A system integrator builds palletising and handling cells, each laid out for one customer's hall. The loads are castings, paving stones and crates of up to half a tonne, too heavy for the arms it now buys. It needs a floor-mounted six-axis robot arm that it can order as a standard unit and then fit to each site with its own gripper, hoses and sensor lines. These must fasten along the arm without drilling it.

Most loads hang under the flange; lighter ones are held out level. The arm arrives by fork truck, is bolted to concrete and works two shifts a day, so it must be greased in place. The control cabinet is separate.

| Target or limit | Value |
|---|---|
| Volume | 60 a year |
| Cost to build | about €70,000, without cabinet |
| Payload, flange down | 500 kg, centre up to 150 mm off the flange axis |
| Payload, hand level | 300 kg, centred 300 mm ahead of the flange |
| Reach with 500 kg | 2,700 mm from the first axis, flange 700 to 1,700 mm above the floor |
| Swing about the first axis | 280° |
| Joint speeds, base to flange | 45, 45, 45, 90, 90, 140°/s |
| Repeatability | ±1 mm |
| Mass | 4,000 kg at most |
| Floor area, with plugs | 1,300 × 1,300 mm |
| Sweep of everything but the forward-reaching arm | 1,100 mm radius |
| Truck forks | 125 × 50 mm, 700 mm between centres |
| Gripper interface | ISO 9409-1-125-6-M10 |
| Supply | 400 V, three-phase |
| Protection | IP40; wrist IP54 |

---

**Half a tonne at nearly three metres**

I set the shoulder 350 mm ahead of J1 and 965 mm up, with a 1,500 mm lower arm. The wrist centre lies 1,360 mm ahead of the elbow and 300 mm above it, 1,393 mm in a straight line. At 55° of lean the wrist reaches 350 + 1,500 sin 55° + 1,393 = 2,970 mm.

The worst load on the shoulder is the 500 kg at full lean. The worst on the wrist is the level hand: 300 × 9.81 × (0.432 + 0.300) = 2.2 kN m about J5, plus about 0.2 for the hand itself.

**Keeping the elbow's moment out of J2**

| Choice | Alternative | Why it loses |
|---|---|---|
| Parallelogram from a second shoulder drive | Drive in the elbow | The elbow's moment returns through the arm to J2: the payload alone adds 500 × 9.81 × 1.39 = 6.8 kN m. The 190 kg drive adds 2.3 more |
| Spring balancers on the lower arm | Counterweight on the lower arm | 8.3 kN m at 55° needs 1,030 kg at 1 m, which takes the machine past 4,000 kg |
| Wrist motors behind the elbow | Motors at the wrist | 75 kg would load J3 by another 1.0 kN m, and cables would cross the turning wrist |
| Hollow J1 reducer, motor beside it | Motor on the J1 axis | It blocks the straight way up for the cables |

The crank and the elbow's lever are both 500 mm long, so the forearm keeps its pitch when only J2 moves. The linkage must not fold flat. Pads meet where J3 − J2 passes −55° or +64° from the forearm-level, near-upright position.

**Sharing the weight between iron and springs**

With the parallelogram, everything beyond the elbow hangs on J2 at the elbow: 1,135 kg × 9.81 × 1.23 m = 13.7 kN m. The lower arm and link bring this to an estimated 17.3. Each balancer holds two nested compression springs, 35 N/mm together, and stretches by 171 mm between upright and 55°. It then pulls 14.2 kN on a lever of 0.29 m, so the pair gives 8.3 kN m and J2 keeps 9.0.

J3 gets a counterweight on the crank, about 360 kg at 1 m, or 3.5 kN m. It ends 1,232 mm behind the shoulder, less than 900 mm from J1.

**What each drive has to give**

Torques are in kN m. The motor side is motor torque × ratio × 0.8.

| Axis | Needed at rest | Motor side | Reducer, rated |
|---|---|---|---|
| J1 | none | 70 N m × 177: 9.9 | 8.8 |
| J2 | 9.0 | 72 × 221: 12.7 | 9.0 |
| J3 | about 6 | 72 × 221: 12.7 | 9.0 |
| J4 | 2.4 | 28.6 × 180: 4.1 | 3.1 |
| J5 | 2.4 | 28.6 × 145: 3.3 | 3.1 |
| J6 | none | 28.6 × 75: 1.7 | 1.6 |

J1 and J6 only accelerate. About J1 the loaded, stretched arm has an estimated 11,000 kg m², so rated torque brings it to 45°/s in about a second.

One arcminute of lost motion at J1 moves the flange by 1 mm, so I buy cycloidal reducers. Their main bearings also carry the joints. J1's bears about 35 kN m of tilting at rest against 44 allowed, to which the controller also holds J2 and J3 in motion. Both brakes together give 62, against 88 allowed in an emergency stop. The J1 spur train sits before the reducer, where its play is divided by 59: 0.36 mm at a 108 mm radius becomes 0.2 arcmin.

The cost aim settles the range of bought drives. J2 and J3 use one type of motor and reducer, and all three wrist axes use one type of motor, although J6 needs less.

**Two reducers on one shoulder axis**

The near reducer carries the lower arm and the far one the crank. A 6840 bearing supports the arm's far leg on the crank hub, and a 6216 supports the crank's near bar on a stub in the near leg. Four supports on one line would strain each other. The far cheek is therefore bored 0.6 mm larger than its reducer, which finds its place on the bearings before it is screwed down. The crank's bearings have 1 mm of end float.

The elbow and both link ends turn on pairs of taper roller bearings, each clamped on a spacer ground to suit them.

**Two shafts inside the forearm**

J4's reducer is hollow. A hollow shaft line for J5, with J6's inside it, runs through it to bevel gears in the wrist. Each line is a short shaft, a splined torque tube and a short tail. The tube's front end slides, which takes up the forearm's length and warming. Its splines would otherwise keep only the grease they got at assembly, so each tube has a 4 mm hole into a groove round their middle, and the forearm a plug over it. J5 and then J6 are jogged until the holes stand under the plugs, which takes at most 5.5° and 8°. With the drives off, a grease gun's needle, 80 mm long, then reaches in, to the inner tube through a 10 mm hole in the outer one.

At J6's peak the inner shaft carries 4,000 / 45 / 0.8 = 111 N m. Its weakest section, 15 mm across with an M8 thread inside, sees about 180 MPa. Quenched and tempered 42CrMo4 yields in shear at about 430, but that sum leaves out the notches of thread and relief: fatigue there has to be worked out before release.

The front forearm is 182 mm outside and 154 inside just ahead of its rear flange. The level load and the hand bend it there by about 5 kN m, or 18 MPa. Stiffness and room for the shafts govern, so aluminium, with under half of iron's stiffness, loses.

**Sixty sets of castings**

Sixty a year repays patterns but not dies. Welded boxes would need many plates and stress relief to get the same hollow, curved walls.

| Pieces | Material | Process and what it asks |
|---|---|---|
| Base, turret, arms, crank, link, housings, wrist | ductile iron | sand cast, milled; walls of about 18 mm in base and lower arm, seats on one axis bored in one holding |
| Counterweight | cast iron | sand cast, milled; slots cored from below |
| Gears | 16MnCr5 | turned, hobbed or cut, hardened; backlash allows for the quench |
| Shafts, pins, tool flange | 42CrMo4 | turned; seats and seal tracks ground |
| Balancer springs | spring steel | coiled, shot-peened, preset |
| Lid, foot plate, bracket, cheek rings | S235 | laser cut; bracket bent |
| Flat covers | aluminium 6061 | laser cut |
| Stop pads | TPU | cut, drilled |

Motors, reducers, bearings, seals and connectors are bought.

**Twelve cables through a turning joint**

Six power and six encoder cables enter at the rear and rise through an 88 mm tube on the J1 axis. They twist over about a metre, between the clamp on its top and the one at the connectors. The wrist motors' six cross the shoulder between the crank's bars and climb inside the lower arm. The loop under the elbow is too tight for jackets, so between its clamps the cores run loose in braided, earthed sleeves.

For the integrator's own lines there are two pairs of M8 threads on the lower arm and a pair of M6 on each forearm section.

**Building it and getting back in**

1. Base with its foot plate, J1 reducer, turret and J1 gears.
2. Lower arm and crank, joined on the bench and lowered between the cheeks; then the shoulder reducers and motors from the sides.
3. Link, J1 motor, elbow and counterweight.
4. Forearm, wrist motors and wrist.
5. Balancers, with the arm upright, where they pull least; then the connector lid.

The wrist pinions are stepped so that any one motor comes out alone. Sixteen plugs and three nipples serve the grease.

**Against the brief**

| Target | Verdict |
|---|---|
| 500 kg, flange down | Met at rest: J2's motor gives 12.7 kN m for the 9.0 needed, and a centre 150 mm off the axis asks 500 × 9.81 × 0.15 = 0.7 of J5, rated 3.1. But J2 then stands at its reducer's rated 9.0 kN m, on an estimated load; life over a real cycle, at two shifts a day, to be worked out and then tested |
| 300 kg, hand level | Met: 360 kg, which with the hand ask 2.8 kN m of J5, rated 3.1 |
| Reach | Met: 2,970 mm; at 2,700 the flange covers 570 to 2,120 mm |
| Swing | Met: 320°, of which the stronger J1 stops may take 20° at each end |
| Speeds | Met: 51, 54, 52, 100, 104, 161°/s |
| Repeatability | To be tested |
| Mass | Met: 3,350 kg |
| Floor area | Met: 1,179 × 1,090 mm with plugs |
| Sweep | Met: the controller ends J2's range 33° back on every unit. The elbow's rear is then 1,500 sin 33° + 612 − 350 = 1,079 mm behind J1, or 1,085 with its width; at 55° it would reach 1,490. This costs reach close to the base: with the forearm level, the wrist centre comes no nearer to J1 than 893 mm, instead of 481. With the arm upright or ahead, about 965 mm, at the shoulder motors |
| Forks | Met: openings at least 168 × 110 mm, from 268 to 436 mm off the middle, where the forks take 288 to 413 |
| Bolted to concrete | Not shown: the foot has twelve holes for M24 anchors, but their pull when both brakes close, and the slab that it asks for, must be worked out before release |
| Gripper, supply | Met: the standard's holes plus five more; 400 V motors |
| IP40 | Met: a steel plate, bedded in sealant, closes the foot, where a 24 mm gap under the skirt would lead to the connector room. The cable grommets' slits are 0.4 mm wide, against the test's 1 mm wire, and the clamp shuts them: it takes 6.3 mm off the rim's length, and the twelve slits add up to 4.8 |
| Wrist IP54 | To be tested |
| Greasing in place, own lines | Met, at the torque tubes' sliding splines too, through two plugs on the front forearm |
| Cost | Not costed; shared drives, sand castings and flat covers serve it, but bought parts and castings must be priced and added up before release |

One trade-off remains: a level hand cannot hold the full 500 kg at 300 mm.

The J1 buffers take about 200 J, the loaded arm at 11°/s, so at full speed the controller and brake must stop it first. People work around the cell, so in case these fail, J1 needs stops before release that take ½ × 11,000 × 0.89² = 4.4 kJ, the arm's energy at 51°/s. This is missed: the model has only the 200 J buffers. A damper for each end has still to be worked out. Over the 20° that the swing can spare, it meets 4.4 / 0.35 = 12.6 kN m on average, or 40 kN at the stop lug's 318 mm, and up to 22 kN m more if the motor still drives. The lug, the post and the floor anchors must bear its peak.

design.py (build123d, millimetres) builds the pieces and their assembly, and ends with product, the parts list, where each made piece names the folder of its shop programs. Its other words: bodies: what moves as one, the first standing still; joins: how the copies of a body hold; joints: a tree, each at 0 in the pose drawn; loops: pins that close a linkage; couples: gears, screws, belts and cables; springs: their two ends; cables: drawn only; order: each copy with the way it comes from, and how far; show: about six seconds of the product at work; stands: false if it is held, hung or bolted down; mounted: what a wall, door or bench holds; yearly: how many are made in a year; spec: the ratings, loads, sizes and flows of such a product; drives: what moves each axis; tools: tool points with their payload; tolerances: datums, sizes and fits that matter, by piece. Part 1 of 5:

FILE: design.py
"""Six-axis handling robot for 500 kg, with a parallelogram drive to the elbow."""

import math
from functools import cache
from typing import NamedTuple

from build123d import *


# Axes
J2_X, J2_Z = 350, 965  # shoulder axis, ahead of J1 and over the floor
ARM_L, CRANK_L, CRANK_DROP = 1500, 500, 10  # the parallelogram; the link's pins lie a little under the axes
J4_Z, FOREARM_L, HAND_L = 300, 1360, 432  # elbow to forearm axis, elbow to wrist centre, wrist centre to flange
LEAN, ROLL = 1.3, -5
PLAY = 0.04  # comes off each spigot and shaft that slips into its seat
PRESS, TIGHT, SLIDING = 0.02, 0.01, 0.02  # interference round a pressed outer ring and in a pressed inner ring; play of a ring that slides
DIAMOND_PLAY, DIAMOND_LAND, DIAMOND_WAIST = 0.1, 0.2, 0.7  # off a diamond pin's head; the widths of its lands and its waist, in diameters
MILLED_PLAY = 0.15  # comes off a large spigot whose seat is milled round, not bored
SPOT_DEPTH = 3  # a cast face stands this much over the seats that are cut in it for screw heads
END_FLOAT, CASE_FLOAT = 1, 0.6  # beside the crank's bearings and round the far shoulder reducer, so that the two reducers don't strain each other

# Base
FOOT_X, FOOT_Y, FOOT_H, FOOT_CORNER = 510, 545, 74, (380, 385)
PAD_X, PAD_Y, PAD_H = 190, 228, 24  # the four corner pads begin here
SKIRT_CENTRE, SKIRT_R, DECK_R, DECK_Y, DECK_Z = 390, 875, 742, 450, 330
BASE_WALL = 18
TUNNEL_Y, TUNNEL_Z = (268, 442), (195, 305)  # for a lift truck's forks
NOTCH_W, NECK_R, NECK_Z = 260, 268, 412
BOX_X, BOX_W, BOX_Z, BOX_RIM = -545, 490, 176, 24
POST_X, POST_W, POST_Z = -365, 84, 458
ANCHOR_D, ANCHORS = 26, ((385, 480), (425, 420), (462, 355))  # M24 floor anchors
FOOT_PLATE, FOOT_PLATE_R, FOOT_PLATE_T, FOOT_PLATE_Z, FOOT_LEDGE = (415, 455), 150, 3, 26, 30  # half its length and width, its corners, and how far it lies on the ledge
LID_T, CONNECTOR_Y, CONNECTOR_Z, CONNECTOR_PITCH = 6, 65, -8, 19
BOARD_SIZE, BOARD_AT, BOARD_PLUG, STANDOFF_H = (70, 100), (165, 0), (-22, 32), 14  # encoder battery board
CELL_X, CELL_PLUS = (0, 20), 22  # the plus pins of its two AA holders
EARTH_AT, LOCK_T, LUG_T, LUG_L = (-200, -58), 0.7, 1.1, 17

# Turret
TURRET_Z, TURRET_TOP, TURRET_FLOOR, SKIRT_Z = 470, 560, 505, 444
TURRET_FRONT, TURRET_REAR, CHEEK_OUT, CHEEK_IN, RING_IN, RING_R = 362, -350, 332, 250, 244, 260
CHEEK_RING_D, CHEEK_RING_T = 476, 4
STOP_X, STOP_Z, STOP_ANGLE = (278, 358), 424, 163  # the lug under the nose meets a buffer's whole face, 3 degrees past the controller's limit
CHEEK_HEEL = {-1: -255, 1: -48}  # the far cheek ends before the J1 motor
CABLE_HOLE, CABLE_HOLE_D = (95, 645), 90
LUG_Z, LUG_R, LUG_Y, LUG_BORE = 310, 44, (284, 324), 36
J1_MOTOR_AT, GEAR_FLOOR, GEAR_LID_T = (-185, 275), 499, 20
J1_MODULE, J1_TEETH, J1_GEAR_Z, J1_GEAR_W = 3, (24, 68, 72), 501, 32  # pinion, idler, centre gear
TUBE_D, TUBE_BORE, TUBE_TOP, TUBE_END = 100, 88, 598, 280
TUBE_FLANGE_R, TUBE_FLANGE_T = 71, 15

# Harness
HARNESS_R = 33
HARNESS = {  # each cable's diameter and its angle on a ring in the tube, from the connector's lowest row up
    "power": {"J6": (13, 70), "J5": (13, -73), "J3": (18, 128), "J2": (18, 229), "J4": (13, -29), "J1": (18, 188)},
    "encoder": {"J6": (8, 33), "J5": (8, -5), "J3": (8, 96), "J4": (8, 13), "J2": (8, 261), "J1": (8, 158)},
}
GROMMET_T, GROMMET_LAYERS, GROMMET_SQUEEZE, GROMMET_SLIT, TUBE_CLAMP_EAR = 5, 3, 2, 0.4, (15, 53)
CLAMP_T, CLAMP_SLIT, CLAMP_FINGER, LID_CLAMP_HALF = 12, 2, 16, 72
WRIST_CLAMP, CLAMP_BITE = (104, 14, 20), 0.4  # one half: across the cables, high, along them; its grooves are this much too shallow
BRACKET_X, BRACKET_H, BRACKET_T = (76, 112, 175), 100, 5  # toe, web and tip
SPACER_L, WIDE_WASHER_T = 40, 1.2  # wide washers keep the clamps' plastic from creeping

# Reducers but for their rims
J1_CASE_D, J1_BODY_D, J1_CARRIER_D, J1_CARRIER_Z, J1_SLEEVE_D = 530, 440, 400, 38, 160
J2_CASE_D, J2_BODY_D, J2_FLANGE_T, J2_SPIGOT_D, J2_PILOT_D, HUB_Y = 470, 390, 40, 320, 200, 235
J4_CASE_D, J4_BODY_D, J4_CASE_L, J4_OUT_D, J4_OUT_X, J4_PILOT_D, J4_PILOT_L, J4_REAR_X = 440, 350, 73, 356, 242, 160, 6, 35
J5_CASE_D, J5_BODY_D, J5_FLANGE_T, J5_PILOT_D = 324, 268, 16, 140
J6_CASE_D, J6_BODY_D, J6_CASE_L, J6_SEAT_X, J6_OUT_X, J6_PILOT_D = 240, 190, 78, 305, 389, 100
J1_RATIO, J2_RATIO, J4_RATIO, J5_RATIO, J6_RATIO = 59, 221, 60, 66, 45
ADAPTER_RIM, ADAPTER_HUB, ADAPTER_L, ADAPTER_HUB_D, ADAPTER_PAD = 18, 54, 88, 352, 236

# Lower arm
ARM_Y, LEG_Y, EAR_Y, CAP_Y, FOOT_R, EAR_R = 200, 145, 135, 203, 205, 110
ARM_WALL, ARM_WEB_Z, STUB_D = 18, (570, 1060), 96
ARM_FRONT = ((252, -28), (318, 135), (346, 300), (343, 450), (322, 560))  # the knee, from the foot up
ARM_BACK = ((-84, 1250), (-45, 1000), (-16, 740), (-16, 540), (-45, 365), (-105, 225))
ARCH_Z, ARM_ROOM_Z, ARM_BLEND = 448, (474, 1290), 8
ARM_CLAMPS_AT = (70, 427), (75, 1262)  # under the arch and in the outlet between the ears
FRONT_WINDOWS, FRONT_WINDOW = (669, 896, 1122), (138, 206)
SIDE_WINDOWS, SIDE_WINDOW = ((132, 410, 33), (148, 638, 8), (95, 888, 8), (48, 1130, 5)), (88, 192)
STUD_AT, STUD_BOSS_Y, BALANCER_Y = (45, 1283), 212, 262
ARM_PAD_AT, ARM_PAD_TILT = (-66, 1165), -55

# Crank, counterweight and link
BAR_IN, BAR_OUT, BAR_PANEL, BAR_H, CRANK_HUB_R, CRANK_END = 55, 105, 86, 198, 112, -840
HUB_SPIGOT_D, HUB_SPIGOT_L, HUB_SHOULDER_D = 80, 8, 216
WEIGHT_FRONT, WEIGHT_SEAT, WEIGHT_REAR, WEIGHT_Y, WEIGHT_CHEEK = -720, -760, -1232, 325, 240
WEIGHT_Z, WEIGHT_SHOULDER, WEIGHT_RIDGE, TROUGH_Z = (-122, 174), 28, 138, 82
WEIGHT_SHIM_T = 0.5  # picked to fill the gap beside each bar
WEIGHT_CORES = ((50, -1205, -868, 60), (148, -1200, -815, 145), (244, -1170, -915, 78), (203, -875, -815, 105), (142, -758, -732, 140))  # slots from below: y, rear, front, top
LINK_EYE_R, LINK_EYE_Y, LINK_W, LINK_T, LINK_PAD_Z = 72, 52, 90, 76, 270

# Elbow housing
CASE_R, CASE_REAR, CASE_FRONT, ELBOW_HUB_Y, LEVER_Z = 222, -95, 122, 130, (-96, 76)
CASE_ROOM_R, CASE_ROOM_X, WEB_X, WEB_Z, EYE_TUBE_D = 202, (-73, 88), (-212, -45), (30, 56), 156
WALL_RECESS = (60, 8)  # across and deep, cored in the rear wall round the J6 shaft's end screw, which it clears by more than 8
WRIST_MODULE, WHEEL_CENTRES, WHEEL_W = 2.5, 120, 18
STAGES = {"J4": (24, 72), "J5": (30, 66), "J6": (36, 60)}  # pinion and wheel; each pinion clears the wheels behind its own, so any motor comes out alone
WHEEL_X = {"J6": -64, "J5": -34, "J4": -4}  # rear face of each wheel
MOTOR_ANGLE = {"J4": 90, "J5": 212, "J6": 328}  # leaves 3.6 between the flanges
PINION_L = 80

# Forearm and wrist
MID_X, WRIST_JOINT, FLANGE_R, FLANGE_T, FLANGE_BACK_R, MID_PILOT_D = 691, -214, 118, 26, 95, 160
NOSE_D, NOSE_COLLAR_D, NOSE_COLLAR_T = 130, 144, 8
WRIST_Y, WRIST_R, FORK_IN, FORK_RING_Y, FORK_ARM_Y, FORK_ARM_R = 88, 92, 92, 165, 150, 95
FORK_PLATE_X, FORK_PLATE = (250, 280), (296, 256)
OUTER_SHAFT_D, OUTER_SHAFT_BORE, INNER_SHAFT_D, INNER_TUBE_D = 55, 30, 27, 30
SPLINE_MODULE, SPLINE_SHIFT, RELIEF_L, PILOT_L = 1, 0.3, 10, 5
HUB_PLAY, TUBE_PLAY = 0.08, 0.04  # between the flanks, off the shaft; a hardened hub still goes on if the quench leaves it 0.2 out of round
TUBE_SPLINE_L, TUBE_RELIEF_L, TUBE_GAP, CHIP_GROOVE_W = 24, 14, 2, 6  # at each end of a torque tube
TUBE_SET_SCREW = (5, 6)
SEAL_GAP, TRACK_RUN_OUT = 2, 6  # beside each floating bearing; a seal's track goes on past its air side
SEAL_PRESS = 0.1  # a lip seal's case is this much over its nominal size, so it grips in a floating bearing's seat
BACKLASH, MITRE_SHIM_T = 0.03, 1  # off each gear, in modules; the shim pack that sets each bevel
HUB_CASE = 0.4  # the hard skin of a gear with a splined hub: under a fifth of the hub's teeth, which are 2.2 thick at half height
CROSS_X, TRAIN_TEETH, TRAIN_Y, TRAIN_W = 200, 40, 120, 21
CARTRIDGE_D, CARTRIDGE_PILOT_D, CARTRIDGE_END = 120, 80, 116
COVER_T, GASKET_T, GASKET_FITTED, TOOL_FLANGE_D = 6, 1, 0.8, 198
TOOL_CIRCLE, TOOL_PILOT_D = 125, 80  # ISO 9409-1-125-6-M10 with five more holes between: eleven screws of class 12.9 grip 4,800 N m

# Balancers
BARREL_D, BARREL_TOP, BARREL_END = 108, 46, 790
BARREL_BORE, BARREL_THREAD, BARREL_PITCH, END_CAP_T, ROD_D, BUSH_L = 100, 102, 1.5, 10, 35, 20
ROD_TOP, PISTON_T, PISTON_L, PISTON_CUP = 114, 12, 36, 33  # the piston reaches up round the rod end's shank, which lengthens the springs
GUIDE_D, GUIDE_BORE, GUIDE_SEAT, GUIDE_L = 45, 38, 39, 400
SPRING_FREE, VENT_R = 900, 33.75  # the vents open between the two springs
ROD_END_L, BALL_W, BALL_BORE, ROD_THREAD, FINE = 110, 37, 30, 30, 2  # rod ends M30 x 2
BALL_D, EYE_D, EYE_W = 50.8, 70, 25
PLUG_L, ROD_ENGAGED, NUT_T = 18, 45, 15

PITCH = {3: 0.5, 4: 0.7, 5: 0.8, 6: 1, 8: 1.25, 10: 1.5, 12: 1.75, 16: 2, 20: 2.5}
CLEARANCE = {3: 3.4, 4: 4.5, 5: 5.5, 6: 6.6, 8: 9, 10: 11, 12: 13.5, 16: 17.5, 20: 22}
HEAD_D = {4: 7, 5: 8.5, 6: 10, 8: 13, 10: 16, 12: 18, 16: 24, 20: 30}
HEX_KEY = {4: 3, 5: 4, 6: 5, 8: 6, 10: 8, 12: 10, 16: 14, 20: 17}
KEYS = {35: (10, 8, 5, 3.3), 42: (12, 8, 5, 3.3)}  # DIN 6885 by motor shaft: width, height, depth in shaft and hub
ON_END = (Align.CENTER, Align.CENTER, Align.MIN)


class Bearing(NamedTuple):
    name: str
    bore: float
    outside: float
    width: float
    grams: float

    @property
    def seat(self):
        return self.outside - PRESS

    @property
    def sliding_seat(self):
        return self.outside + SLIDING

    @property
    def journal(self):
        return self.bore + TIGHT

    @property
    def sliding_journal(self):
        return self.bore - SLIDING


class TaperBearing(NamedTuple):
    name: str
    bore: float
    outside: float
    width: float
    grams: float
    cone: float
    cup: float
    cone_corner: float
    cup_corner: float
    roller: float
    rollers: int
    lean: float
    apex: float
    reach: float

    @property
    def seat(self):
        return self.outside - PRESS

    @property
    def sliding_journal(self):
        return self.bore - SLIDING


class Pivot(NamedTuple):
    """A flanged pin, screwed into the near ear, in two taper roller bearings. Its nut clamps their cones on a spacer, through a sleeve that floats in the far ear."""

    bearing: TaperBearing
    eye: float  # half width of the eye
    shoulder: float  # where the cup's back lies
    room: float  # cored between the cups
    fork: float  # the fork's outer face
    head: float  # the pin's head, the sleeve and the ears' bores
    cap: float
    seal: float
    recess: tuple  # diameter and depth, under each cap
    flange: tuple  # diameter and thickness
    screws: tuple  # size, length, radius and count
    nut: tuple  # thread, pitch, outside and height
    preload: float  # the spacer is ground this much shorter than the gap that is gauged between the cones


class Seal(NamedTuple):
    shaft: float
    outside: float
    width: float
    grams: float


class Splines(NamedTuple):
    """Involute splines that pass through the bore of the shaft's bearing."""

    bearing: Bearing
    teeth: int
    play: float

    @property
    def tip(self):
        return SPLINE_MODULE * (self.teeth + 2 + 2 * SPLINE_SHIFT)

    @property
    def relief(self):
        return SPLINE_MODULE * (self.teeth - 2)

    @property
    def bore(self):
        return SPLINE_MODULE * self.teeth

    @property
    def counterbore(self):
        return self.bearing.bore + SLIDING


class Coupling(NamedTuple):
    """The end of a gear shaft that faces a torque tube: a floating bearing, a lip seal on a hard track, and splines."""

    splines: Splines
    seal: Seal

    @property
    def bearing(self):
        return self.splines.bearing

    @property
    def shoulder(self):
        """From the seal's air side inward."""
        return self.seal.width + SEAL_GAP + self.bearing.width

    @property
    def tip(self):
        """From the seal's air side outward."""
        return TRACK_RUN_OUT + TUBE_RELIEF_L + TUBE_SPLINE_L


class Motor(NamedTuple):
    flange: float
    circle: float
    spigot: float
    length: float
    tail: float
    shoulder: float
    shaft: float
    tip: float
    screw: int


class Spring(NamedTuple):
    outside: float
    wire: float
    coils: int


class Mitre(NamedTuple):
    module: float
    teeth: int
    face: float
    splines: Splines
    front: float  # from the apex along the axis
    back: float
    hub: float
    end: float  # of its shim, on the bearing


B6204, B6205 = Bearing("6204-2RS C3", 20, 47, 14, 106), Bearing("6205-2RS C3", 25, 52, 15, 128)
B6904, B6008 = Bearing("6904-2RS C3", 20, 37, 9, 37), Bearing("6008-2RS C3", 40, 68, 15, 192)
B6216, B6824 = Bearing("6216-2RS C3", 80, 140, 26, 1400), Bearing("6824-2RS C3", 120, 150, 16, 540)
B6010, B6805 = Bearing("6010-2RS", 50, 80, 16, 260), Bearing("6805-2RS", 25, 37, 7, 22)
B6840 = Bearing("6840-2RS C3", 200, 250, 24, 2670)
B30216 = TaperBearing("30216", 80, 140, 28.25, 1600, 26, 22, 2.5, 2, 14.1, 21, 14.195, -202.961, 224.28)
B30210 = TaperBearing("30210", 50, 90, 21.75, 540, 20, 17, 1.5, 1.5, 9.4, 20, 14.12, -127.99, 143.474)
CUP_ANGLE = 15.996
ELBOW_PIVOT = Pivot(B30216, ELBOW_HUB_Y, 86, 120, CAP_Y, 100, 210, 12, (156, 28), (150, 12), (10, 30, 63, 8), (75, 2, 98, 15), 0.03)  # all under the caps
LINK_PIVOT = Pivot(B30210, LINK_EYE_Y, 17, 78, BAR_OUT, 62, 146, 10, (104, 22), (100, 10), (8, 25, 41, 6), (45, 1.5, 65, 10), 0.02)  # all under the caps
MATCHING_STOCK = 0.45  # on each face of a pivot's spacer; the bearings' widths add 0 to 0.7 to the gap, and the eye's seats 0.15 either way
CAP_T, CAP_SPIGOT, SLEEVE_PROUD = 7, 3, 2
# The springs are of 54SiCr6, shot-peened and preset, and wound to opposite hands. Together they give 35 N/mm: 8.2 kN upright and 14.2 kN at 55 degrees.
# Their shear then swings by under 400 MPa, from 540 to 930, which such wire bears for ever.
OUTER_SPRING, INNER_SPRING = Spring(97.5, 14, 28), Spring(65.5, 9.5, 42)
SHIM_T, WASHER_D, WASHER_T, END_WASHER_T = 2, 52, 8, 4
J1_PINION_L, J1_PINION_W, PINION_W = 72, 35, 20
INNER_SPAN, OUTER_SPAN, CROSS_SPAN = (28, FOREARM_L + 63), (73, FOREARM_L + 25), (28, TRAIN_Y + TRAIN_W - 1)  # from the bevels' apex
SMALL_SPLINES, LARGE_SPLINES = Splines(B6204, 17, HUB_PLAY), Splines(B6008, 37, HUB_PLAY)  # under 80 MPa on the flanks at the drives' peak
OUTER_COUPLING = Coupling(Splines(B6010, 46, TUBE_PLAY), Seal(50, 80, 8, 45))
INNER_COUPLING = Coupling(Splines(B6805, 22, TUBE_PLAY), Seal(25, 37, 7, 7))
J5_SEAL = Seal(CARTRIDGE_D, 140, 7, 55)
OUTER_SEALS = (NOSE_COLLAR_T - WRIST_JOINT, FOREARM_L - J4_OUT_X - J4_PILOT_L)  # their air sides, from the apex: flush with the nose and with the J4 carrier
INNER_SEALS = (OUTER_SEALS[0] + OUTER_COUPLING.tip, OUTER_SEALS[1] - OUTER_COUPLING.tip)  # flush with the hollow shafts' tips
SPLINE_MIDDLE = TRACK_RUN_OUT + TUBE_RELIEF_L + TUBE_SPLINE_L / 2  # from a front seal's air side; here grease enters the sliding splines
J1_MOTOR = Motor(200, 215, 180, 330, 70, 8, 42, 78, 40)
SHOULDER_MOTOR = Motor(220, 235, 200, 300, 118, 8, 42, 110, 40)
WRIST_MOTOR = Motor(180, 200, 114.3, 245, 58, 30, 35, 108, 35)
J1_BOX_Z, SHOULDER_BOX_Z = (220, 320), (269, 417)  # terminal boxes
SEAM_W, FIN_SLOTS, GRILLE_RINGS = 1.2, (12, 20, 28, 36, 44), (37, 44, 51, 58, 65)  # on the motors
SOCKET_L, J1_SOCKETS, SHOULDER_SOCKET = 26, ((115, -32), (115, 20)), (30, -148)
WRIST_SOCKETS = ((88, 20, 178), 34), ((54, 0, 273), 30)  # power and encoder
LARGE_MITRE = Mitre(5, 24, 20, LARGE_SPLINES, 48, 68, 64, 104)
SMALL_MITRE = Mitre(4, 18, 14, SMALL_SPLINES, 27, 42, 36, 57)


# Planes, patterns and outlines


def at_x(x, way=1, y=0, z=0):
    return Plane((x, y, z), x_dir=(0, way, 0), z_dir=(way, 0, 0))


def at_y(y, way=1, x=0, z=0):
    return Plane((x, y, z), x_dir=(-way, 0, 0), z_dir=(0, way, 0))


def at_z(z, way=1, x=0, y=0):
    return Plane((x, y, z), x_dir=(1, 0, 0), z_dir=(0, 0, way))


def polar(radius, *angles, about=(0, 0)):
    return [(about[0] + radius * math.cos(math.radians(a)), about[1] + radius * math.sin(math.radians(a))) for a in angles]


def ring(radius, count, start=0):
    return polar(radius, *(start + 360 * k / count for k in range(count)))


def groups(radius, offsets, start=0, count=3):
    return polar(radius, *(start + 360 * k / count + a for k in range(count) for a in offsets))


def corners(x, y):
    return [(x, y), (-x, y), (-x, -y), (x, -y)]


def outline(points, radius=0):
    """A face through corners (u, v) or (u, v, radius)."""
    flat, turns = [Vector(p[0], p[1]) for p in points], []
    for k, corner in enumerate(flat):
        r = points[k][2] if len(points[k]) > 2 else radius
        a, b = (flat[k - 1] - corner).normalized(), (flat[(k + 1) % len(flat)] - corner).normalized()
        half = math.acos(a.dot(b)) / 2
        turns.append((corner + a * (r / math.tan(half)), corner + (a + b).normalized() * (r / math.sin(half) - r), corner + b * (r / math.tan(half))))
    return joined(turns)


def belt(*circles):
    """The face inside a belt that runs anticlockwise round circles (u, v, radius)."""
    normals = []
    for (u, v, r), (p, q, s) in zip(circles, circles[1:] + circles[:1]):
        normals.append(math.degrees(math.atan2(q - v, p - u) - math.acos((r - s) / math.hypot(p - u, q - v))))
    sweeps = [(a, a + (b - a) % 360 / 2, b) for a, b in zip(normals[-1:] + normals, normals)]
    return joined([[Vector(p) for p in polar(r, *sweep, about=(u, v))] for (u, v, r), sweep in zip(circles, sweeps)])


def joined(arcs):
    edges = []
    for (start, middle, end), following in zip(arcs, arcs[1:] + arcs[:1]):
        if (end - start).length > 1e-6:
            edges.append(Edge.make_three_point_arc(start, middle, end))
        if (following[0] - end).length > 1e-6:
            edges.append(Edge.make_line(end, following[0]))
    return Face(Wire(edges))


def disc(d, u=0, v=0):
    return Face(Wire([Edge.make_circle(d / 2, at_z(0, 1, u, v))]))


def diamond(size, radius):
    return outline([(size[0] / 2, 0), (0, size[1] / 2), (-size[0] / 2, 0), (0, -size[1] / 2)], radius)


def lying(shape, plane):
    """The edges of a shape that lie in a plane."""
    return [e for e in shape.edges() if all(abs(plane.to_local_coords(e @ t).Z) < 1e-4 for t in (0, 0.37, 1))]


def prism(face, plane, depth, near=0, far=0):
    """A face drawn on a plane and extruded, with the edges of its near and far end rounded."""
    solid = Solid.extrude(plane * face, plane.z_dir * depth)
    for radius, end in ((near, plane), (far, plane.offset(depth))):
        if radius:
            solid = solid.fillet(radius, lying(solid, end))
    return solid


def across(face, y0, y1, near=0, far=0):
    """A face drawn in the side view, extruded from y0 to y1."""
    return prism(face, at_y(y0, -1), y0 - y1, near, far)


def along(face, x0, x1, near=0, far=0):
    """A face drawn in the front view, extruded from x0 to x1."""
    return prism(face, at_x(x0), x1 - x0, near, far)


def upright(face, z0, z1, near=0, far=0):
    """A face drawn in the plan, extruded from z0 to z1."""
    return prism(face, at_z(z0), z1 - z0, near, far)


def spun(points, plane=Plane.XY):
    """A solid of revolution about the plane's normal, through corners (r, z) or (r, z, radius)."""
    return plane * Solid.revolve(Plane.XZ * outline(points), 360, Axis.Z)


# Features. Each acts on the part being built, and is listed for the piece's programs.

FEATURES = []


def turned(*points):
    """Revolves a section through corners (r, z) or (r, z, chamfer)."""
    section = []
    for before, corner, after in zip(points[-1:] + points, points, points[1:] + points[:1]):
        here = Vector(corner[:2])
        ends = [here + (Vector(p[:2]) - here).normalized() * corner[2] for p in (before, after)] if len(corner) > 2 else [here]
        section += [(p.X, p.Y) for p in ends]
    revolve(Plane.XZ * outline(section), Axis.Z)
    FEATURES.append(dict(kind="turned", section=section))


def sink(plane, spots, section):
    tool = spun([(0, section[0][1]), *section, (0, section[-1][1])])
    add([plane.location * Pos(spot) * tool for spot in spots], mode=Mode.SUBTRACT)


def seat(plane, d, depth, lead=1, spots=((0, 0),)):
    """A bored seat or counterbore, with its lead-in."""
    sink(plane, spots, [*([(d / 2 + lead, 0)] if lead else []), (d / 2, -lead), (d / 2, -depth)])
    FEATURES.append(dict(kind="seat", plane=plane, spots=spots, d=d, depth=depth, lead=lead))


def bored(plane, d, depth, lead=1):
    """A casting's seat that is finished to H7, or N7 for a pressed ring, in one holding with the others on its axis."""
    seat(plane, d, depth, lead)
    FEATURES[-1]["fine"] = True


def drilled(plane, spots, d, depth, countersink=0):
    sink(plane, spots, [*([(countersink / 2, 0), (d / 2, (d - countersink) / 2)] if countersink else [(d / 2, 0)]), (d / 2, -depth)])
    FEATURES.append(dict(kind="drilled", plane=plane, spots=spots, d=d, depth=depth, countersink=countersink))


def reamed(plane, spots, d, depth):
    sink(plane, spots, [(d / 2, 0), (d / 2, -depth)])
    FEATURES.append(dict(kind="reamed", plane=plane, spots=spots, d=d, depth=depth))


def tapped(plane, spots, size, depth, through=0, pitch=0):
    """A tapped hole; the tap drill goes on for three pitches, or through a wall of that thickness."""
    pitch = pitch or PITCH[size]
    core, drill_depth = round(size - pitch, 1), through or depth + 3 * pitch
    depth = min(depth, drill_depth)
    sink(plane, spots, [(size / 2, 0), (size / 2, -depth), *([(core / 2, -depth), (core / 2, -drill_depth)] if drill_depth > depth else [])])
    FEATURES.append(dict(kind="tapped", plane=plane, spots=spots, size=size, pitch=pitch, d=core, depth=drill_depth, thread=depth))


def pocket(plane, face, depth):
    add(prism(face, plane, -depth), mode=Mode.SUBTRACT)
    FEATURES.append(dict(kind="pocket", plane=plane, face=face, depth=depth))


def back_faced(plane, inner_r, outer_r):
    """A ring that is cut behind a flange, for its screws' heads."""
    add(spun([(inner_r, 0), (outer_r + 1, 0), (outer_r + 1, 2 * SPOT_DEPTH), (inner_r, 2 * SPOT_DEPTH)], plane), mode=Mode.SUBTRACT)
    FEATURES.append(dict(kind="back face", plane=Plane(plane.location * Rot(180, 0, 0)), radii=(inner_r, outer_r), width=2 * SPOT_DEPTH))


def keyway(shaft, z0, z1):
    """DIN 6885 way in a hub along z, on its +x side."""
    width, _, _, depth = KEYS[shaft]
    add(upright(outline([(0, -width / 2), (shaft / 2 + depth, -width / 2), (shaft / 2 + depth, width / 2), (0, width / 2)]), z0, z1), mode=Mode.SUBTRACT)
    FEATURES.append(dict(kind="keyway", width=width, to=shaft / 2 + depth, span=(z0, z1)))


def tooth_gap(module, teeth, backlash, dedendum, rise):
    """One flank of the gap that is centred on +x, from root to tip."""
    pitch_r, pressure = module * teeth / 2, math.radians(20)
    base_r, root_r = pitch_r * math.cos(pressure), pitch_r - dedendum * module
    radii = [root_r + (pitch_r + rise * module - root_r) * k / 6 for k in range(7)]
    rolls = [math.acos(min(base_r / r, 1)) for r in radii]
    half = math.pi / 2 / teeth + backlash / 2 / pitch_r - math.tan(pressure) + pressure
    return [polar(r, math.degrees(half + math.tan(a) - a))[0] for r, a in zip(radii, rolls)]


def cut_gaps(flank, teeth, z0, z1):
    """Leaves a tooth on +x."""
    right, left = ([Vector(u, way * v) for u, v in flank] for way in (1, -1))
    gap = Face(Wire([Edge.make_spline(right), Edge.make_line(right[-1], left[-1]), Edge.make_spline(left[::-1]), Edge.make_line(left[0], right[0])]))
    cutter = upright(gap, z0, z1)
    add([Rot(0, 0, 360 * (k + 0.5) / teeth) * cutter for k in range(teeth)], mode=Mode.SUBTRACT)


def hobbed(module, teeth, z0, z1):
    """Involute spur teeth, 20 degrees."""
    backlash = round(BACKLASH * module, 3)
    cut_gaps(tooth_gap(module, teeth, backlash, 1.25, 1.1), teeth, z0, z1)
    FEATURES.append(dict(kind="teeth", module=module, teeth=teeth, span=(z0, z1), backlash=backlash))


def shaft_end(splines, tip, hub, shoulder):
    """Corners from a shaft's tip to its shoulder: splines, a relief for the hob, and a ground journal whose first part centres the hub."""
    way, journal = math.copysign(1, shoulder - tip), splines.bearing.journal / 2
    pilot, relief = hub - way * PILOT_L, hub - way * (PILOT_L + RELIEF_L)
    return [(splines.tip / 2, tip, 0.5), (splines.tip / 2, relief), (splines.relief / 2, relief), (splines.relief / 2, pilot), (journal, pilot, journal - splines.tip / 2), (journal, shoulder)]


def spline_gap(splines, play, dedendum, rise):
    """The shift moves the teeth outward and thickens them."""
    return tooth_gap(SPLINE_MODULE, splines.teeth, play - 2 * SPLINE_SHIFT * SPLINE_MODULE * math.tan(math.radians(20)), dedendum - SPLINE_SHIFT, rise + SPLINE_SHIFT)


def splined(splines, tip, end):
    span = sorted((tip, end))
    cut_gaps(spline_gap(splines, splines.play, 1.25, 1.2), splines.teeth, *span)
    FEATURES.append(dict(kind="teeth", module=SPLINE_MODULE, teeth=splines.teeth, span=span, backlash=splines.play, shift=SPLINE_SHIFT))


def hub_splined(splines, tip, hub):
    splined(splines, tip, hub - math.copysign(PILOT_L + RELIEF_L, hub - tip))


def hub_bore(splines, end):
    """Corners from a hub's end, over the shaft's pilot and relief, to where its splines begin."""
    floor = end - PILOT_L - RELIEF_L
    return [(splines.counterbore / 2, end, 0.5), (splines.counterbore / 2, floor), (splines.bore / 2, floor)]


def broached(splines, z0, z1):
    """Inside splines, with a groove on +x. They take only the outer half of the shaft's teeth, which leaves them short and stout."""
    flank = spline_gap(splines, 0, SPLINE_SHIFT + 0.05, 1.15)[::2]
    gap = [(math.hypot(u, v), way * heading((0, 0), (u, v))) for way in (-1, 1) for u, v in flank[::way]]
    section = [polar(r, a + 360 * (k + 0.5) / splines.teeth)[0] for k in range(splines.teeth) for r, a in gap]
    add(upright(outline(section), z0, z1), mode=Mode.SUBTRACT)
    FEATURES.append(dict(kind="splines", section=section, span=(z0, z1)))


def chip_groove(d, z):
    """Where a blind broach runs out."""
    add(upright(disc(d), z, z + CHIP_GROOVE_W), mode=Mode.SUBTRACT)
    FEATURES.append(dict(kind="chip groove", d=d, span=(z, z + CHIP_GROOVE_W)))


def hub_broached(splines, z0, end):
    broached(splines, z0, end - PILOT_L - RELIEF_L)


class Screws(NamedTuple):
    """A pattern of socket cap screws: the face under their heads, and the grip from there to the tapped face."""

    size: int
    length: int
    face: Plane
    spots: list
    grip: float

    def on(self, plane):
        return self._replace(face=Plane(plane.location * self.face.location))

    def places(self, frame=Location()):
        return [frame * self.face.location * Pos(spot) for spot in self.spots]

    def clear(self, sunk=0, bore=0):
        if sunk:
            seat(self.face.offset(sunk), bore or HEAD_D[self.size] + 2, sunk, 0, self.spots)
        drilled(self.face, self.spots, CLEARANCE[self.size], self.grip)

    def tap(self, through=0):
        tapped(self.face.offset(-self.grip), self.spots, self.size, self.length - self.grip + 2 * PITCH[self.size], through)

    def threads(self, pitch=0):
        pitch = pitch or PITCH[self.size]
        ends = [[list(self.face.from_local_coords((*spot, -z))) for z in (self.grip, self.length + 2 * pitch)] for spot in self.spots]
        return [{"male": False, "d": self.size, "pitch": pitch, "from": a, "to": b} for a, b in ends]


class Dowels(NamedTuple):
    """Pins that clock two parts; half of each lies on either side of the joint face."""

    d: int
    length: int
    face: Plane
    spots: list

    def on(self, plane):
        return self._replace(face=Plane(plane.location * self.face.location))

    def places(self, frame=Location()):
        return [frame * self.face.location * Pos(*spot, -self.length / 2) for spot in self.spots]

    def under(self, depth=0):
        reamed(self.face, self.spots, self.d, depth or self.length / 2)

    def over(self, depth=0):
        reamed(Plane(self.face.location * Rot(180, 0, 0)), [(u, -v) for u, v in self.spots], self.d, depth or self.length / 2 + 1)


def idler_centre():
    """The J1 idler lies behind the line from the axis to the motor."""
    pinion, idler, wheel = (J1_MODULE * z / 2 for z in J1_TEETH)
    span = math.hypot(*J1_MOTOR_AT)
    off_line = math.acos(((wheel + idler) ** 2 + span**2 - (idler + pinion) ** 2) / (2 * span * (wheel + idler)))
    return polar(wheel + idler, heading((0, 0), J1_MOTOR_AT) + math.degrees(off_line))[0]


def heading(a, b):
    return math.degrees(math.atan2(b[1] - a[1], b[0] - a[0]))


def meshing(angle, teeth, mate_teeth, toward):
    """How far the mate of a gear that stands at this angle is turned, if it lies in that direction."""
    return (toward + 180 + 180 / mate_teeth + (toward - angle) * teeth / mate_teeth) % (360 / mate_teeth)


def motor_screws(motor):
    return Screws(12, motor.screw, at_z(22), ring(motor.circle / 2, 4, 45), 22)


def pinch_screw(u, half):
    """It crosses the open end of a cable clamp's slit, from the finger's side."""
    side = math.copysign(1, u)
    return Screws(4, 25, at_x(u + side * CLAMP_FINGER, side, half - 7, CLAMP_T / 2), [(0, 0)], CLAMP_FINGER + CLAMP_SLIT / 2)


def connector_row(kind, axis):
    """A cable's height over the middle of its connector."""
    return CONNECTOR_PITCH * (list(HARNESS[kind]).index(axis) - 2.5)


def in_tube(kind, axis):
    """A cable's diameter and its place in the tube; the wrist's cables keep this y all the way to the elbow."""
    d, angle = HARNESS[kind][axis]
    return d, *polar(HARNESS_R, angle)[0]


def clamp_seat(x, z, *normal):
    return Plane((x, 0, z), x_dir=(0, 1, 0), z_dir=normal)


# Seats, each in the frame of the link that has it; their normals point toward the screw heads

IDLER_AT = idler_centre()
J1_SEAT, TURRET_SEAT, GEAR_LID_SEAT = at_z(NECK_Z), at_z(NECK_Z + J1_CARRIER_Z), at_z(TURRET_TOP)
J1_MOTOR_SEAT = at_z(GEAR_LID_T, 1, *J1_MOTOR_AT)
J1_IDLER_SEAT = at_z(GEAR_FLOOR, 1, *IDLER_AT)
LID_SEAT = at_x(BOX_X, -1, z=BOX_Z)
FOOT_SEAT = at_z(FOOT_PLATE_Z, -1)
CONNECTOR_SEATS = [at_z(LID_T, 1, side * CONNECTOR_Y, CONNECTOR_Z) for side in (-1, 1)]
LID_CLAMP_SEAT = Plane(Pos(0, CONNECTOR_Z, -SPACER_L - WIDE_WASHER_T) * Rot(0, 180, 0))
BUFFER_SEATS = [at_y(side * POST_W / 2, side, POST_X + 38, POST_Z - 18) for side in (-1, 1)]
TURRET_PAD_SEAT = Plane((TURRET_REAR + 35, -5, TURRET_TOP), x_dir=(0, 1, 0), z_dir=(0, 0, 1))
SHOULDER_SEATS = [at_y(side * (CHEEK_OUT - J2_FLANGE_T), side, J2_X, J2_Z) for side in (-1, 1)]
LUG_SEATS = [at_y(side * LUG_Y[1], side, J2_X, J2_Z + LUG_Z) for side in (-1, 1)]
HUB_SEATS = [at_y(side * HUB_Y, side) for side in (-1, 1)]
STUD_SEATS = [at_y(side * STUD_BOSS_Y, side, *STUD_AT) for side in (-1, 1)]
ARM_PAD_SEAT = Plane(Pos(ARM_PAD_AT[0], 0, ARM_PAD_AT[1]) * Rot(0, ARM_PAD_TILT, 0) * Rot(0, 0, 90))
LINK_PAD_SEAT = Plane((-LINK_W / 2, 0, LINK_PAD_Z), x_dir=(0, 0, 1), z_dir=(-1, 0, 0))
J4_SEAT = at_x(CASE_FRONT, z=J4_Z)
TUBE_SEAT, BRACKET_CLAMP_SEAT = at_z(TUBE_TOP), clamp_seat(BRACKET_X[2] - 18, BRACKET_H, 0, 0, 1)
ARM_CLAMP_SEATS = [clamp_seat(x, z, way, 0, 0) for (x, z), way in zip(ARM_CLAMPS_AT, (1, -1))]
ELBOW_CLAMP_SEAT = clamp_seat(WEB_X[0], sum(WEB_Z) / 2, -1, 0, 0)
RING_SEATS = [at_y(side * RING_IN, -side, J2_X, J2_Z) for side in (-1, 1)]
WRIST_MOTOR_SEATS = {axis: at_x(CASE_REAR, -1, *polar(WHEEL_CENTRES, a, about=(0, J4_Z))[0]) for axis, a in MOTOR_ANGLE.items()}
J5_SEAT, J6_SEAT = at_y(-FORK_RING_Y, -1), at_x(J6_SEAT_X)
CARTRIDGE_SEATS = [at_y(WRIST_Y, x=x) for x in (0, CROSS_X)]
TRAIN_IDLER_SEAT, COVER_SEAT = at_y(TRAIN_Y - 2, x=CROSS_X / 2), at_y(FORK_ARM_Y)
J2_OUT, J5_OUT, J6_OUT = HUB_Y - CHEEK_OUT + J2_FLANGE_T, WRIST_Y - FORK_RING_Y, J6_OUT_X - J6_SEAT_X  # carrier faces, from the case seats
J4_OUT, J4_IN = J4_OUT_X - CASE_FRONT, J4_REAR_X - CASE_FRONT

# Screws, dowels and plugs, each in the frame of the piece that it holds down.
# Cap screws are of class 12.9, coated with zinc flake and never electroplated; those of the reducers and the crank get 37, 73, 128, 318 and 620 N m for M8 to M20.
# All threads get thread locker, which also seals the holes that open into a grease room; it is not drawn

J1_CASE_SCREWS = Screws(16, 45, at_z(12), ring(243, 24, 7.5), 12)  # 115 kN each, of which 88 kN m of tilting take 30
J1_CASE_DOWEL = Dowels(16, 32, at_z(0), polar(243, 0))
TURRET_SCREWS = Screws(20, 50, at_z(20), polar(172, *(heading((0, 0), IDLER_AT) + a for a in (-152, -124, -96, -70, -17, 17, 70, 96, 124, 152, 180))), 20)
TURRET_DOWEL = Dowels(16, 32, at_z(0), polar(172, heading((0, 0), IDLER_AT) + 138))
CENTRE_GEAR_SCREWS = Screws(8, 35, at_z(23), ring(68, 6), 19)
GEAR_LID_SCREWS = Screws(8, 35, at_z(GEAR_LID_T), polar(129, 45, 0, -45, -90, -132) + polar(121, 172, 225, 48, about=IDLER_AT) + polar(113, 90, 180, about=J1_MOTOR_AT), GEAR_LID_T)
GEAR_LID_DOWELS = Dowels(8, 24, at_z(0), polar(129, -22) + polar(121, 198, about=IDLER_AT))  # reamed through lid and turret together
TUBE_SCREWS = Screws(6, 20, at_z(8), ring(61, 6), 8)
TUBE_CLAMP_H = GROMMET_LAYERS * GROMMET_T
TUBE_CLAMP_SCREWS = Screws(6, 25, at_z(TUBE_CLAMP_H), polar(61, -30, 30), TUBE_CLAMP_H)
CROSS_SCREW = Screws(6, 30, at_x(TUBE_CLAMP_EAR[0], 1, TUBE_CLAMP_EAR[1] + 6.5, TUBE_CLAMP_H / 2), [(0, 0)], TUBE_CLAMP_EAR[0] + CLAMP_SLIT / 2)
BRACKET_SCREWS = Screws(6, 16, at_z(BRACKET_T), [(BRACKET_X[0] + 14, v) for v in (-25, 25)], BRACKET_T)
LID_SCREWS = Screws(6, 16, at_z(LID_T), corners(233, 142) + [(0, 142), (0, -142)], LID_T)
FOOT_SCREWS = Screws(6, 10, at_z(FOOT_PLATE_T), corners(400, 140) + corners(150, 440) + corners(360, 400), FOOT_PLATE_T)
CONNECTOR_SCREWS = Screws(4, 10, at_z(4), corners(16, 65), 4)  # size 24B bulkhead housing, 130 x 32
LID_CLAMP_SCREWS = Screws(5, 60, at_z(CLAMP_T + WIDE_WASHER_T), corners(30, 50), CLAMP_T + 2 * WIDE_WASHER_T + SPACER_L)
WRIST_CLAMP_SCREWS = Screws(5, 40, at_z(2 * WRIST_CLAMP[1] + WIDE_WASHER_T), [(-45, 0), (45, 0)], 2 * WRIST_CLAMP[1] + WIDE_WASHER_T)
RIM_SCREWS = Screws(16, 90, at_z(J2_FLANGE_T + ADAPTER_RIM), ring(213, 18, 90), J2_FLANGE_T + ADAPTER_RIM)
RIM_DOWELS = Dowels(10, 80, at_z(ADAPTER_RIM), ring(213, 3, 180))  # near side: from the adapter through the case into the cheek
ADAPTER_DOWELS = Dowels(10, 55, at_z(J2_FLANGE_T + ADAPTER_RIM - 55 / 2), RIM_DOWELS.spots)  # far side: they end in the case, which stays free to find its place; its screws then grip 53 kN m, and the brake gives 24.3
RIM_DOWEL_HOLE = 10.5  # in cheek and adapter: the spigots centre them, and these dowels, tight in the case, line up the screw holes
PULLER_THREAD = (6, 16)  # in the outer end of each of these dowels; the adapter shuts them in
RING_SCREWS = Screws(5, 12, at_z(CHEEK_RING_T), ring(228, 12, 15), CHEEK_RING_T)
CARRIER_SCREWS = Screws(16, 130, at_z(104), groups(130, (-28, -14, 0, 14, 28), 30), 104)
CARRIER_DOWEL = Dowels(16, 40, at_z(0), polar(130, 90))
CRANK_SCREWS = Screws(20, 140, at_z(-28), ring(78, 12, 15), HUB_Y - BAR_OUT - 28)  # 185 kN each: they grip 26 kN m, and the brake gives 24.3
CRANK_DOWELS = Dowels(16, 40, at_z(BAR_OUT - HUB_Y), ring(55, 3, 90))  # hardened; hub and crank are screwed together on the bench, reamed for them and marked as a pair
REAMER_WAY = 16.5  # through the hub to each of these holes
HUB_COVER_SCREWS = Screws(6, 16, at_z(4), ring(36, 4, 45), 4)
WEIGHT_SCREWS = Screws(16, 150, at_z(WEIGHT_CHEEK - BAR_OUT - 17), [(0, 36 * k - 54) for k in range(4)], WEIGHT_CHEEK - BAR_OUT - 17)
WEIGHT_SEATS = [at_y(side * BAR_OUT, side, -797, -2) for side in (-1, 1)]
STUD_SCREWS = Screws(8, 30, at_z(12), ring(30, 6), 12)
STUD_END_SCREWS = Screws(5, 16, at_z(5), ring(8, 3, 90), 5)
LUG_PIN_SCREWS = Screws(6, 20, at_z(8), ring(25, 4), 8)
J4_CASE_SCREWS = Screws(12, 60, at_z(38), ring(206, 16, 11.25), 38)
J4_CASE_DOWEL = Dowels(10, 24, at_z(0), polar(206, 0))
J4_WHEEL_SCREWS = Screws(8, 45, at_z(9, -1), ring(53, 6), J4_REAR_X - WHEEL_X["J4"] - 9)
FOREARM_SCREWS = Screws(16, 55, at_x(J4_OUT_X + 26), ring(137, 10), 26)
FOREARM_DOWEL = Dowels(12, 24, at_x(J4_OUT_X), polar(137, 90))
MID_SCREWS = Screws(10, 45, at_x(MID_X + FLANGE_T), ring(104, 14), FLANGE_T)
MID_DOWEL = Dowels(10, 24, at_x(MID_X), polar(104, 90))
WRIST_SCREWS = Screws(10, 45, at_x(WRIST_JOINT - FLANGE_T, -1), ring(104, 14), FLANGE_T)
WRIST_DOWEL = Dowels(10, 24, at_x(WRIST_JOINT, -1), polar(104, 90))
J5_CARRIER_SCREWS = Screws(12, 45, at_y(22 - WRIST_Y), groups(114, (-25, -15, -5, 5, 15, 25), 90, 2), 22)
J5_DOWEL = Dowels(12, 24, at_y(-WRIST_Y), polar(114, 180))
J5_COVER_SCREWS = Screws(10, 50, at_z(J5_FLANGE_T + 10), ring(149, 16, 11.25), J5_FLANGE_T + 10)
J5_CASE_DOWEL = Dowels(10, 24, at_z(0), polar(149, 0))
J6_CASE_SCREWS = Screws(8, 60, at_z(44), groups(112, (-20, -10, 0, 10, 20), 45, 4), 44)
J6_CASE_DOWEL = Dowels(10, 24, at_z(0), polar(112, 90))
TOOL_ZIGZAG = [polar(78 if k % 2 else 86, middle + 9.5 * k)[0] for middle, half in ((0, 4), (100, 2), (-100, 2)) for k in range(-half, half + 1)]
TOOL_SCREWS = Screws(8, 50, at_z(HAND_L - J6_OUT_X - 8.5), TOOL_ZIGZAG, HAND_L - J6_OUT_X - 8.5)
TOOL_DOWEL = Dowels(10, 24, at_z(0), polar(80, 180))
CARTRIDGE_SCREWS = Screws(8, 30, at_z(15), ring(50, 6, 30), 15)
COVER_SCREWS = Screws(5, 16, at_z(COVER_T + GASKET_FITTED), [(85, 0), (0, 85), (0, -85), (-110, 85), (-110, -85), (-225, 82), (-225, -82), (-271, 0)], COVER_T + GASKET_FITTED)

J1_IDLER_SCREW = Screws(10, 55, at_z(28), [(0, 0)], 38)
J5_INPUT_SCREW = Screws(12, 25, at_z(2 + END_WASHER_T), [(0, 0)], 2 + END_WASHER_T)
TRAIN_IDLER_SCREW = Screws(8, 40, at_z(20), [(0, 0)], 27)
PADS = {"turret": (300, 50, 34), "arm": (230, 56, 34), "link": (280, 60, 32)}
PAD_SCREWS = {name: Screws(8, 35, at_z(18), [(k * (size[0] / 2 - 22), 0) for k in (-1, 0, 1)], 18) for name, size in PADS.items()}
# A buffer gives half its thickness before the lug meets the screws' heads, and so takes about 200 J: the loaded arm at 11 degrees a second, well over jogging speed.
# The controller begins to slow J1 18 degrees before its limit, on a ramp that the brake alone can keep, so the arm also stops short if the power fails.
BUFFER, BUFFER_SCREWS = (56, 30, 24), Screws(6, 16, at_z(6), [(-14, 0), (14, 0)], 6)
PLUG_D, PLUG_PITCH = 14, 1.5
ADAPTER_PLUGS = polar(147, 0, 255)
ELBOW_PLUG_SEATS = [at_y(side * (CASE_R + 2), side, -10, J4_Z + 10) for side in (-1, 1)]
WRIST_PLUG_SEATS = [at_x(WRIST_R + 2), at_z(-WRIST_R - 2, -1)]  # each grease room has an inlet and an outlet
FORK_PLUG_SEATS = [at_z(side * 74, side, 205) for side in (-1, 1)]  # of the J6 bevels and reducer
TRAIN_PLUG_SEATS = [at_z(-FORK_ARM_R, -1, x, 132) for x in (50, 170)]  # of the spur train
FOREARM_PLUG_SEATS = [at_z(91, 1, FOREARM_L - seals[0] - SPLINE_MIDDLE) for seals in (OUTER_SEALS, INNER_SEALS)]  # over the torque tubes' sliding splines
GEAR_LID_PLUG, J1_DRAIN_SEAT = polar(72, 200, about=IDLER_AT), at_z(-125, -1, -150)  # the drain is reached through the connector box
LINK_NIPPLE_SEATS = [at_x(-LINK_EYE_R - 1, -1, z=z) for z in (0, ARM_L)]
ELBOW_NIPPLE_SEAT = Plane(Rot(0, 70, 0) * Pos(0, 0, EYE_TUBE_D / 2 + 1))

# Mastering. With the arm upright, the forearm level and the wrist straight, a pin passes through each cheek into arm or crank,
# and a gauge's two pins enter the holes on either side of J1, J4, J5 and J6.
SHOULDER_MARKS = [(x, z) for x, z in polar(245, 35, 180)]
MARK_D, MARK_DEPTH, SHOULDER_MARK_D = 6, 5, 10


def zero_mark(plane):
    reamed(plane, [(0, 0)], MARK_D, MARK_DEPTH)


def cap_screws(pivot):
    return Screws(6, 20, at_z(CAP_T), ring(pivot.cap / 2 - 11, 4), CAP_T)


def pin_screws(pivot):
    (size, length, radius, count), grip = pivot.screws, pivot.flange[1]
    return Screws(size, length, at_z(grip), ring(radius, count, 180 / count), grip)


def recess_floor(pivot):
    return pivot.fork - pivot.recess[1]


def both_sides(y, x=0, z=0):
    return [at_y(side * y, side, x, z) for side in (-1, 1)]


def fork_bores(pivot, x, z, inside):
    floors = both_sides(recess_floor(pivot), x, z)
    for plane, floor in zip(both_sides(pivot.fork, x, z), floors):
        seat(plane, *pivot.recess, 0)
        bored(floor, pivot.head, recess_floor(pivot) - inside)
        cap_screws(pivot).on(plane).tap()
    pin_screws(pivot).on(floors[0]).tap()


def eye_bores(pivot, x, z):
    for plane in both_sides(pivot.eye, x, z):
        bored(plane, pivot.bearing.seat, pivot.eye - pivot.shoulder)


def grease_ports(plane, spots, wall):
    tapped(plane, spots, PLUG_D, 16, wall, PLUG_PITCH)


def nipple_port(plane, wall):
    tapped(plane, [(0, 0)], 10, 9, wall, 1)


# Base


def skirt(inset):
    """The flared body: two cones between two slanting sides."""
    flare, slant = (SKIRT_R - DECK_R) / (DECK_Z - FOOT_H), (FOOT_Y - DECK_Y) / DECK_Z
    low, top = (-1 if inset else FOOT_H - 20), DECK_Z - inset
    with BuildPart() as body:
        add(along(outline([(s * (FOOT_Y - slant * z - inset), z) for s, z in ((1, low), (1, top), (-1, top), (-1, low))]), -600, 600))
        for side in (-1, 1):
            with Locations((side * SKIRT_CENTRE, 0, -2)):
                Cone(SKIRT_R + flare * (FOOT_H + 2) - inset, DECK_R - flare * 2 - inset, DECK_Z + 4, align=ON_END, rotation=(0, 0, 90 - 90 * side), mode=Mode.INTERSECT)
    return body.part


def tunnel(side, wall):
    (y0, y1), (z0, z1) = TUNNEL_Y, TUNNEL_Z
    section = [(y0 - wall, z0 - wall), (y1 + 26 + 3 * wall, z0 - wall), (y1 - 6 + 3 * wall, z1 + 2 * wall), (y0 - wall, z1 + 2 * wall)]
    return along(outline([(side * y, z) for y, z in section], 12), -600, 600)


def foot_outline(inset=0):
    x, y = FOOT_PLATE
    return outline(corners(x - inset, y - inset), FOOT_PLATE_R - inset)


@cache
def base_casting():
    cx, cy = FOOT_CORNER
    box_face = corners(BOX_W / 2, DECK_Z - BOX_Z)
    ledge = FOOT_PLATE_Z, PAD_H + BASE_WALL
    with BuildPart() as room:  # open underneath, where the foot plate closes it
        add(skirt(BASE_WALL + 2))
        add(upright(outline(corners(430, 470), 60), -2, DECK_Z), mode=Mode.INTERSECT)
        add(upright(outline(corners(600, 600)), *ledge) - upright(foot_outline(FOOT_LEDGE), *ledge), mode=Mode.SUBTRACT)  # leaves a ledge for the plate
        add([tunnel(side, BASE_WALL) for side in (-1, 1)], mode=Mode.SUBTRACT)
        add(prism(outline(corners(BOX_W / 2 - BASE_WALL, DECK_Z - BOX_Z - BASE_WALL), 12), LID_SEAT.offset(-BASE_WALL), -300))
        add(upright(disc(2 * NECK_R), TUNNEL_Z[0] - BASE_WALL, NECK_Z), mode=Mode.SUBTRACT)
        add(along(outline(corners(NOTCH_W / 2 + BASE_WALL, 100), 12).translate((0, TUNNEL_Z[0] - BASE_WALL + 100)), 200, 600), mode=Mode.SUBTRACT)
        add(spun([(0, 150), (NECK_R - BASE_WALL - 4, 150), (NECK_R - BASE_WALL - 4, 340), (J1_BODY_D / 2 + 5, 364), (J1_BODY_D / 2 + 5, NECK_Z - 30), (0, NECK_Z - 30)]))
    with BuildPart() as base:
        with BuildSketch():
            add(outline([(sx * x, sy * y) for sx, sy in corners(1, 1) for x, y in ((FOOT_X, cy), (cx, FOOT_Y))[:: sx * sy]], 20))
        extrude(amount=FOOT_H)
        add(along(outline([(FOOT_Y, 0), (DECK_Y, DECK_Z), (-DECK_Y, DECK_Z), (-FOOT_Y, 0)]), -600, 600), mode=Mode.INTERSECT)
        add(skirt(0))
        fillet([e for e in base.edges() if e.center().Z > FOOT_H + 1], 9)
        Box(2 * PAD_X, 1200, 2 * PAD_H, mode=Mode.SUBTRACT)
        Box(1200, 2 * PAD_Y, 2 * PAD_H, mode=Mode.SUBTRACT)
        add(along(outline(corners(NOTCH_W / 2, 100), 12).translate((0, TUNNEL_Z[0] + 100)), 150, 600), mode=Mode.SUBTRACT)
        add(spun([(0, TUNNEL_Z[0] - BASE_WALL), (NECK_R, TUNNEL_Z[0] - BASE_WALL), (NECK_R, NECK_Z - 4), (NECK_R - 10, NECK_Z), (0, NECK_Z)]))
        add(prism(outline(box_face, 8), LID_SEAT, -290))
        add(upright(outline(corners(55, POST_W / 2), 8).translate((POST_X + 55, 0)), DECK_Z - 5, NECK_Z - 6))
        add(upright(outline(corners(38, POST_W / 2), 8).translate((POST_X + 38, 0)), DECK_Z - 5, POST_Z, far=4))
        add([tunnel(side, 0) for side in (-1, 1)], mode=Mode.SUBTRACT)
        add(room.part, mode=Mode.SUBTRACT)
        add(prism(outline(corners(BOX_W / 2 - BOX_RIM, DECK_Z - BOX_Z - BOX_RIM), 12), LID_SEAT, -BASE_WALL - 1), mode=Mode.SUBTRACT)
    return base.part


def make_base():
    with BuildPart() as base:
        add(base_casting())
        bored(J1_SEAT, J1_BODY_D, 30, 2)
        J1_CASE_SCREWS.on(J1_SEAT).tap()
        J1_CASE_DOWEL.on(J1_SEAT).under()
        zero_mark(at_y(NECK_R, z=NECK_Z - 22))
        drilled(at_z(FOOT_H), [spot for x, y in ANCHORS for spot in corners(x, y)], ANCHOR_D, FOOT_H)
        LID_SCREWS.on(LID_SEAT).tap()
        FOOT_SCREWS.on(FOOT_SEAT).tap()
        for plane in BUFFER_SEATS:
            BUFFER_SCREWS.on(plane).tap()
    return base.part


def make_foot_plate():
    """Closes the base from below, over the gap between its pads."""
    with BuildPart() as plate:
        with BuildSketch():
            add(foot_outline())
            with Locations(*FOOT_SCREWS.spots):
                Circle(CLEARANCE[6] / 2, mode=Mode.SUBTRACT)
        extrude(amount=FOOT_PLATE_T)
    return plate.part


def board_holes():
    return corners(BOARD_SIZE[0] / 2 - 5, BOARD_SIZE[1] / 2 - 5)


def make_connector_lid():
    with BuildPart() as lid:
        with BuildSketch():
            RectangleRounded(BOX_W, 2 * (DECK_Z - BOX_Z), 8)
            with Locations(*[(plane.origin.X, plane.origin.Y) for plane in CONNECTOR_SEATS]):
                RectangleRounded(35, 112, 3, mode=Mode.SUBTRACT)  # size 24B cut-out
            with Locations(*LID_SCREWS.spots):
                Circle(CLEARANCE[6] / 2, mode=Mode.SUBTRACT)
        extrude(amount=LID_T)
        for plane in CONNECTOR_SEATS:
            CONNECTOR_SCREWS.on(plane).tap(LID_T)
        reamed(at_z(LID_T, 1, *BOARD_AT), board_holes(), 4.2, LID_T)
        tapped(at_z(LID_T), [EARTH_AT], 6, LID_T, LID_T)  # earth point
        LID_CLAMP_SCREWS.on(LID_CLAMP_SEAT).tap(LID_T)
    return lid.part


def make_lid_cable_clamp():
    """Each row of cables lies in a slit, and a screw draws the finger outside the slit onto them."""
    root = 9 - LID_CLAMP_HALF
    with BuildPart() as clamp:
        with BuildSketch():
            RectangleRounded(2 * (CONNECTOR_Y + CLAMP_FINGER), 2 * LID_CLAMP_HALF, 3)
            for kind, u in (("power", CONNECTOR_Y), ("encoder", -CONNECTOR_Y)):
                add([disc(8, u, root), *(disc(d, u, connector_row(kind, axis)) for axis, (d, _) in HARNESS[kind].items())], mode=Mode.SUBTRACT)
                with Locations((u, root)):
                    Rectangle(CLAMP_SLIT, 2 * LID_CLAMP_HALF, align=(Align.CENTER, Align.MIN), mode=Mode.SUBTRACT)
        extrude(amount=CLAMP_T)
        drilled(at_z(CLAMP_T), LID_CLAMP_SCREWS.spots, CLEARANCE[LID_CLAMP_SCREWS.size], CLAMP_T)
        for pinch in (pinch_screw(u, LID_CLAMP_HALF) for u in (CONNECTOR_Y, -CONNECTOR_Y)):
            pinch._replace(grip=pinch.grip - CLAMP_SLIT).clear()
            pinch.tap()
    return clamp.part


def make_wrist_cable_clamp():
    """Two such halves hold the wrist's six cables side by side, on each side of J2 and of the elbow."""
    length, height, thickness = WRIST_CLAMP
    with BuildPart() as clamp:
        with BuildSketch():
            RectangleRounded(length, height, 1, align=(Align.CENTER, Align.MIN))
            add([disc(d, y, height + CLAMP_BITE) for d, _, y in (in_tube(kind, axis) for kind in HARNESS for axis in STAGES)], mode=Mode.SUBTRACT)
        extrude(amount=thickness)
        drilled(at_y(0, -1, z=thickness / 2), WRIST_CLAMP_SCREWS.spots, CLEARANCE[WRIST_CLAMP_SCREWS.size], height)
    return clamp.part


def make_cable_bracket():
    """Its origin lies on the J1 axis, level with the gear lid's boss."""
    (toe, web, tip), t, half = BRACKET_X, BRACKET_T, WRIST_CLAMP[0] / 2
    with BuildPart() as bracket:
        add(across(outline([(toe, 0), (web + t, 0, 2 * t), (web + t, BRACKET_H - t, t), (tip, BRACKET_H - t), (tip, BRACKET_H), (web, BRACKET_H, 2 * t), (web, t, t), (toe, t)]), -half, half))
        BRACKET_SCREWS.clear()
        WRIST_CLAMP_SCREWS.on(BRACKET_CLAMP_SEAT).tap(t)
    return bracket.part
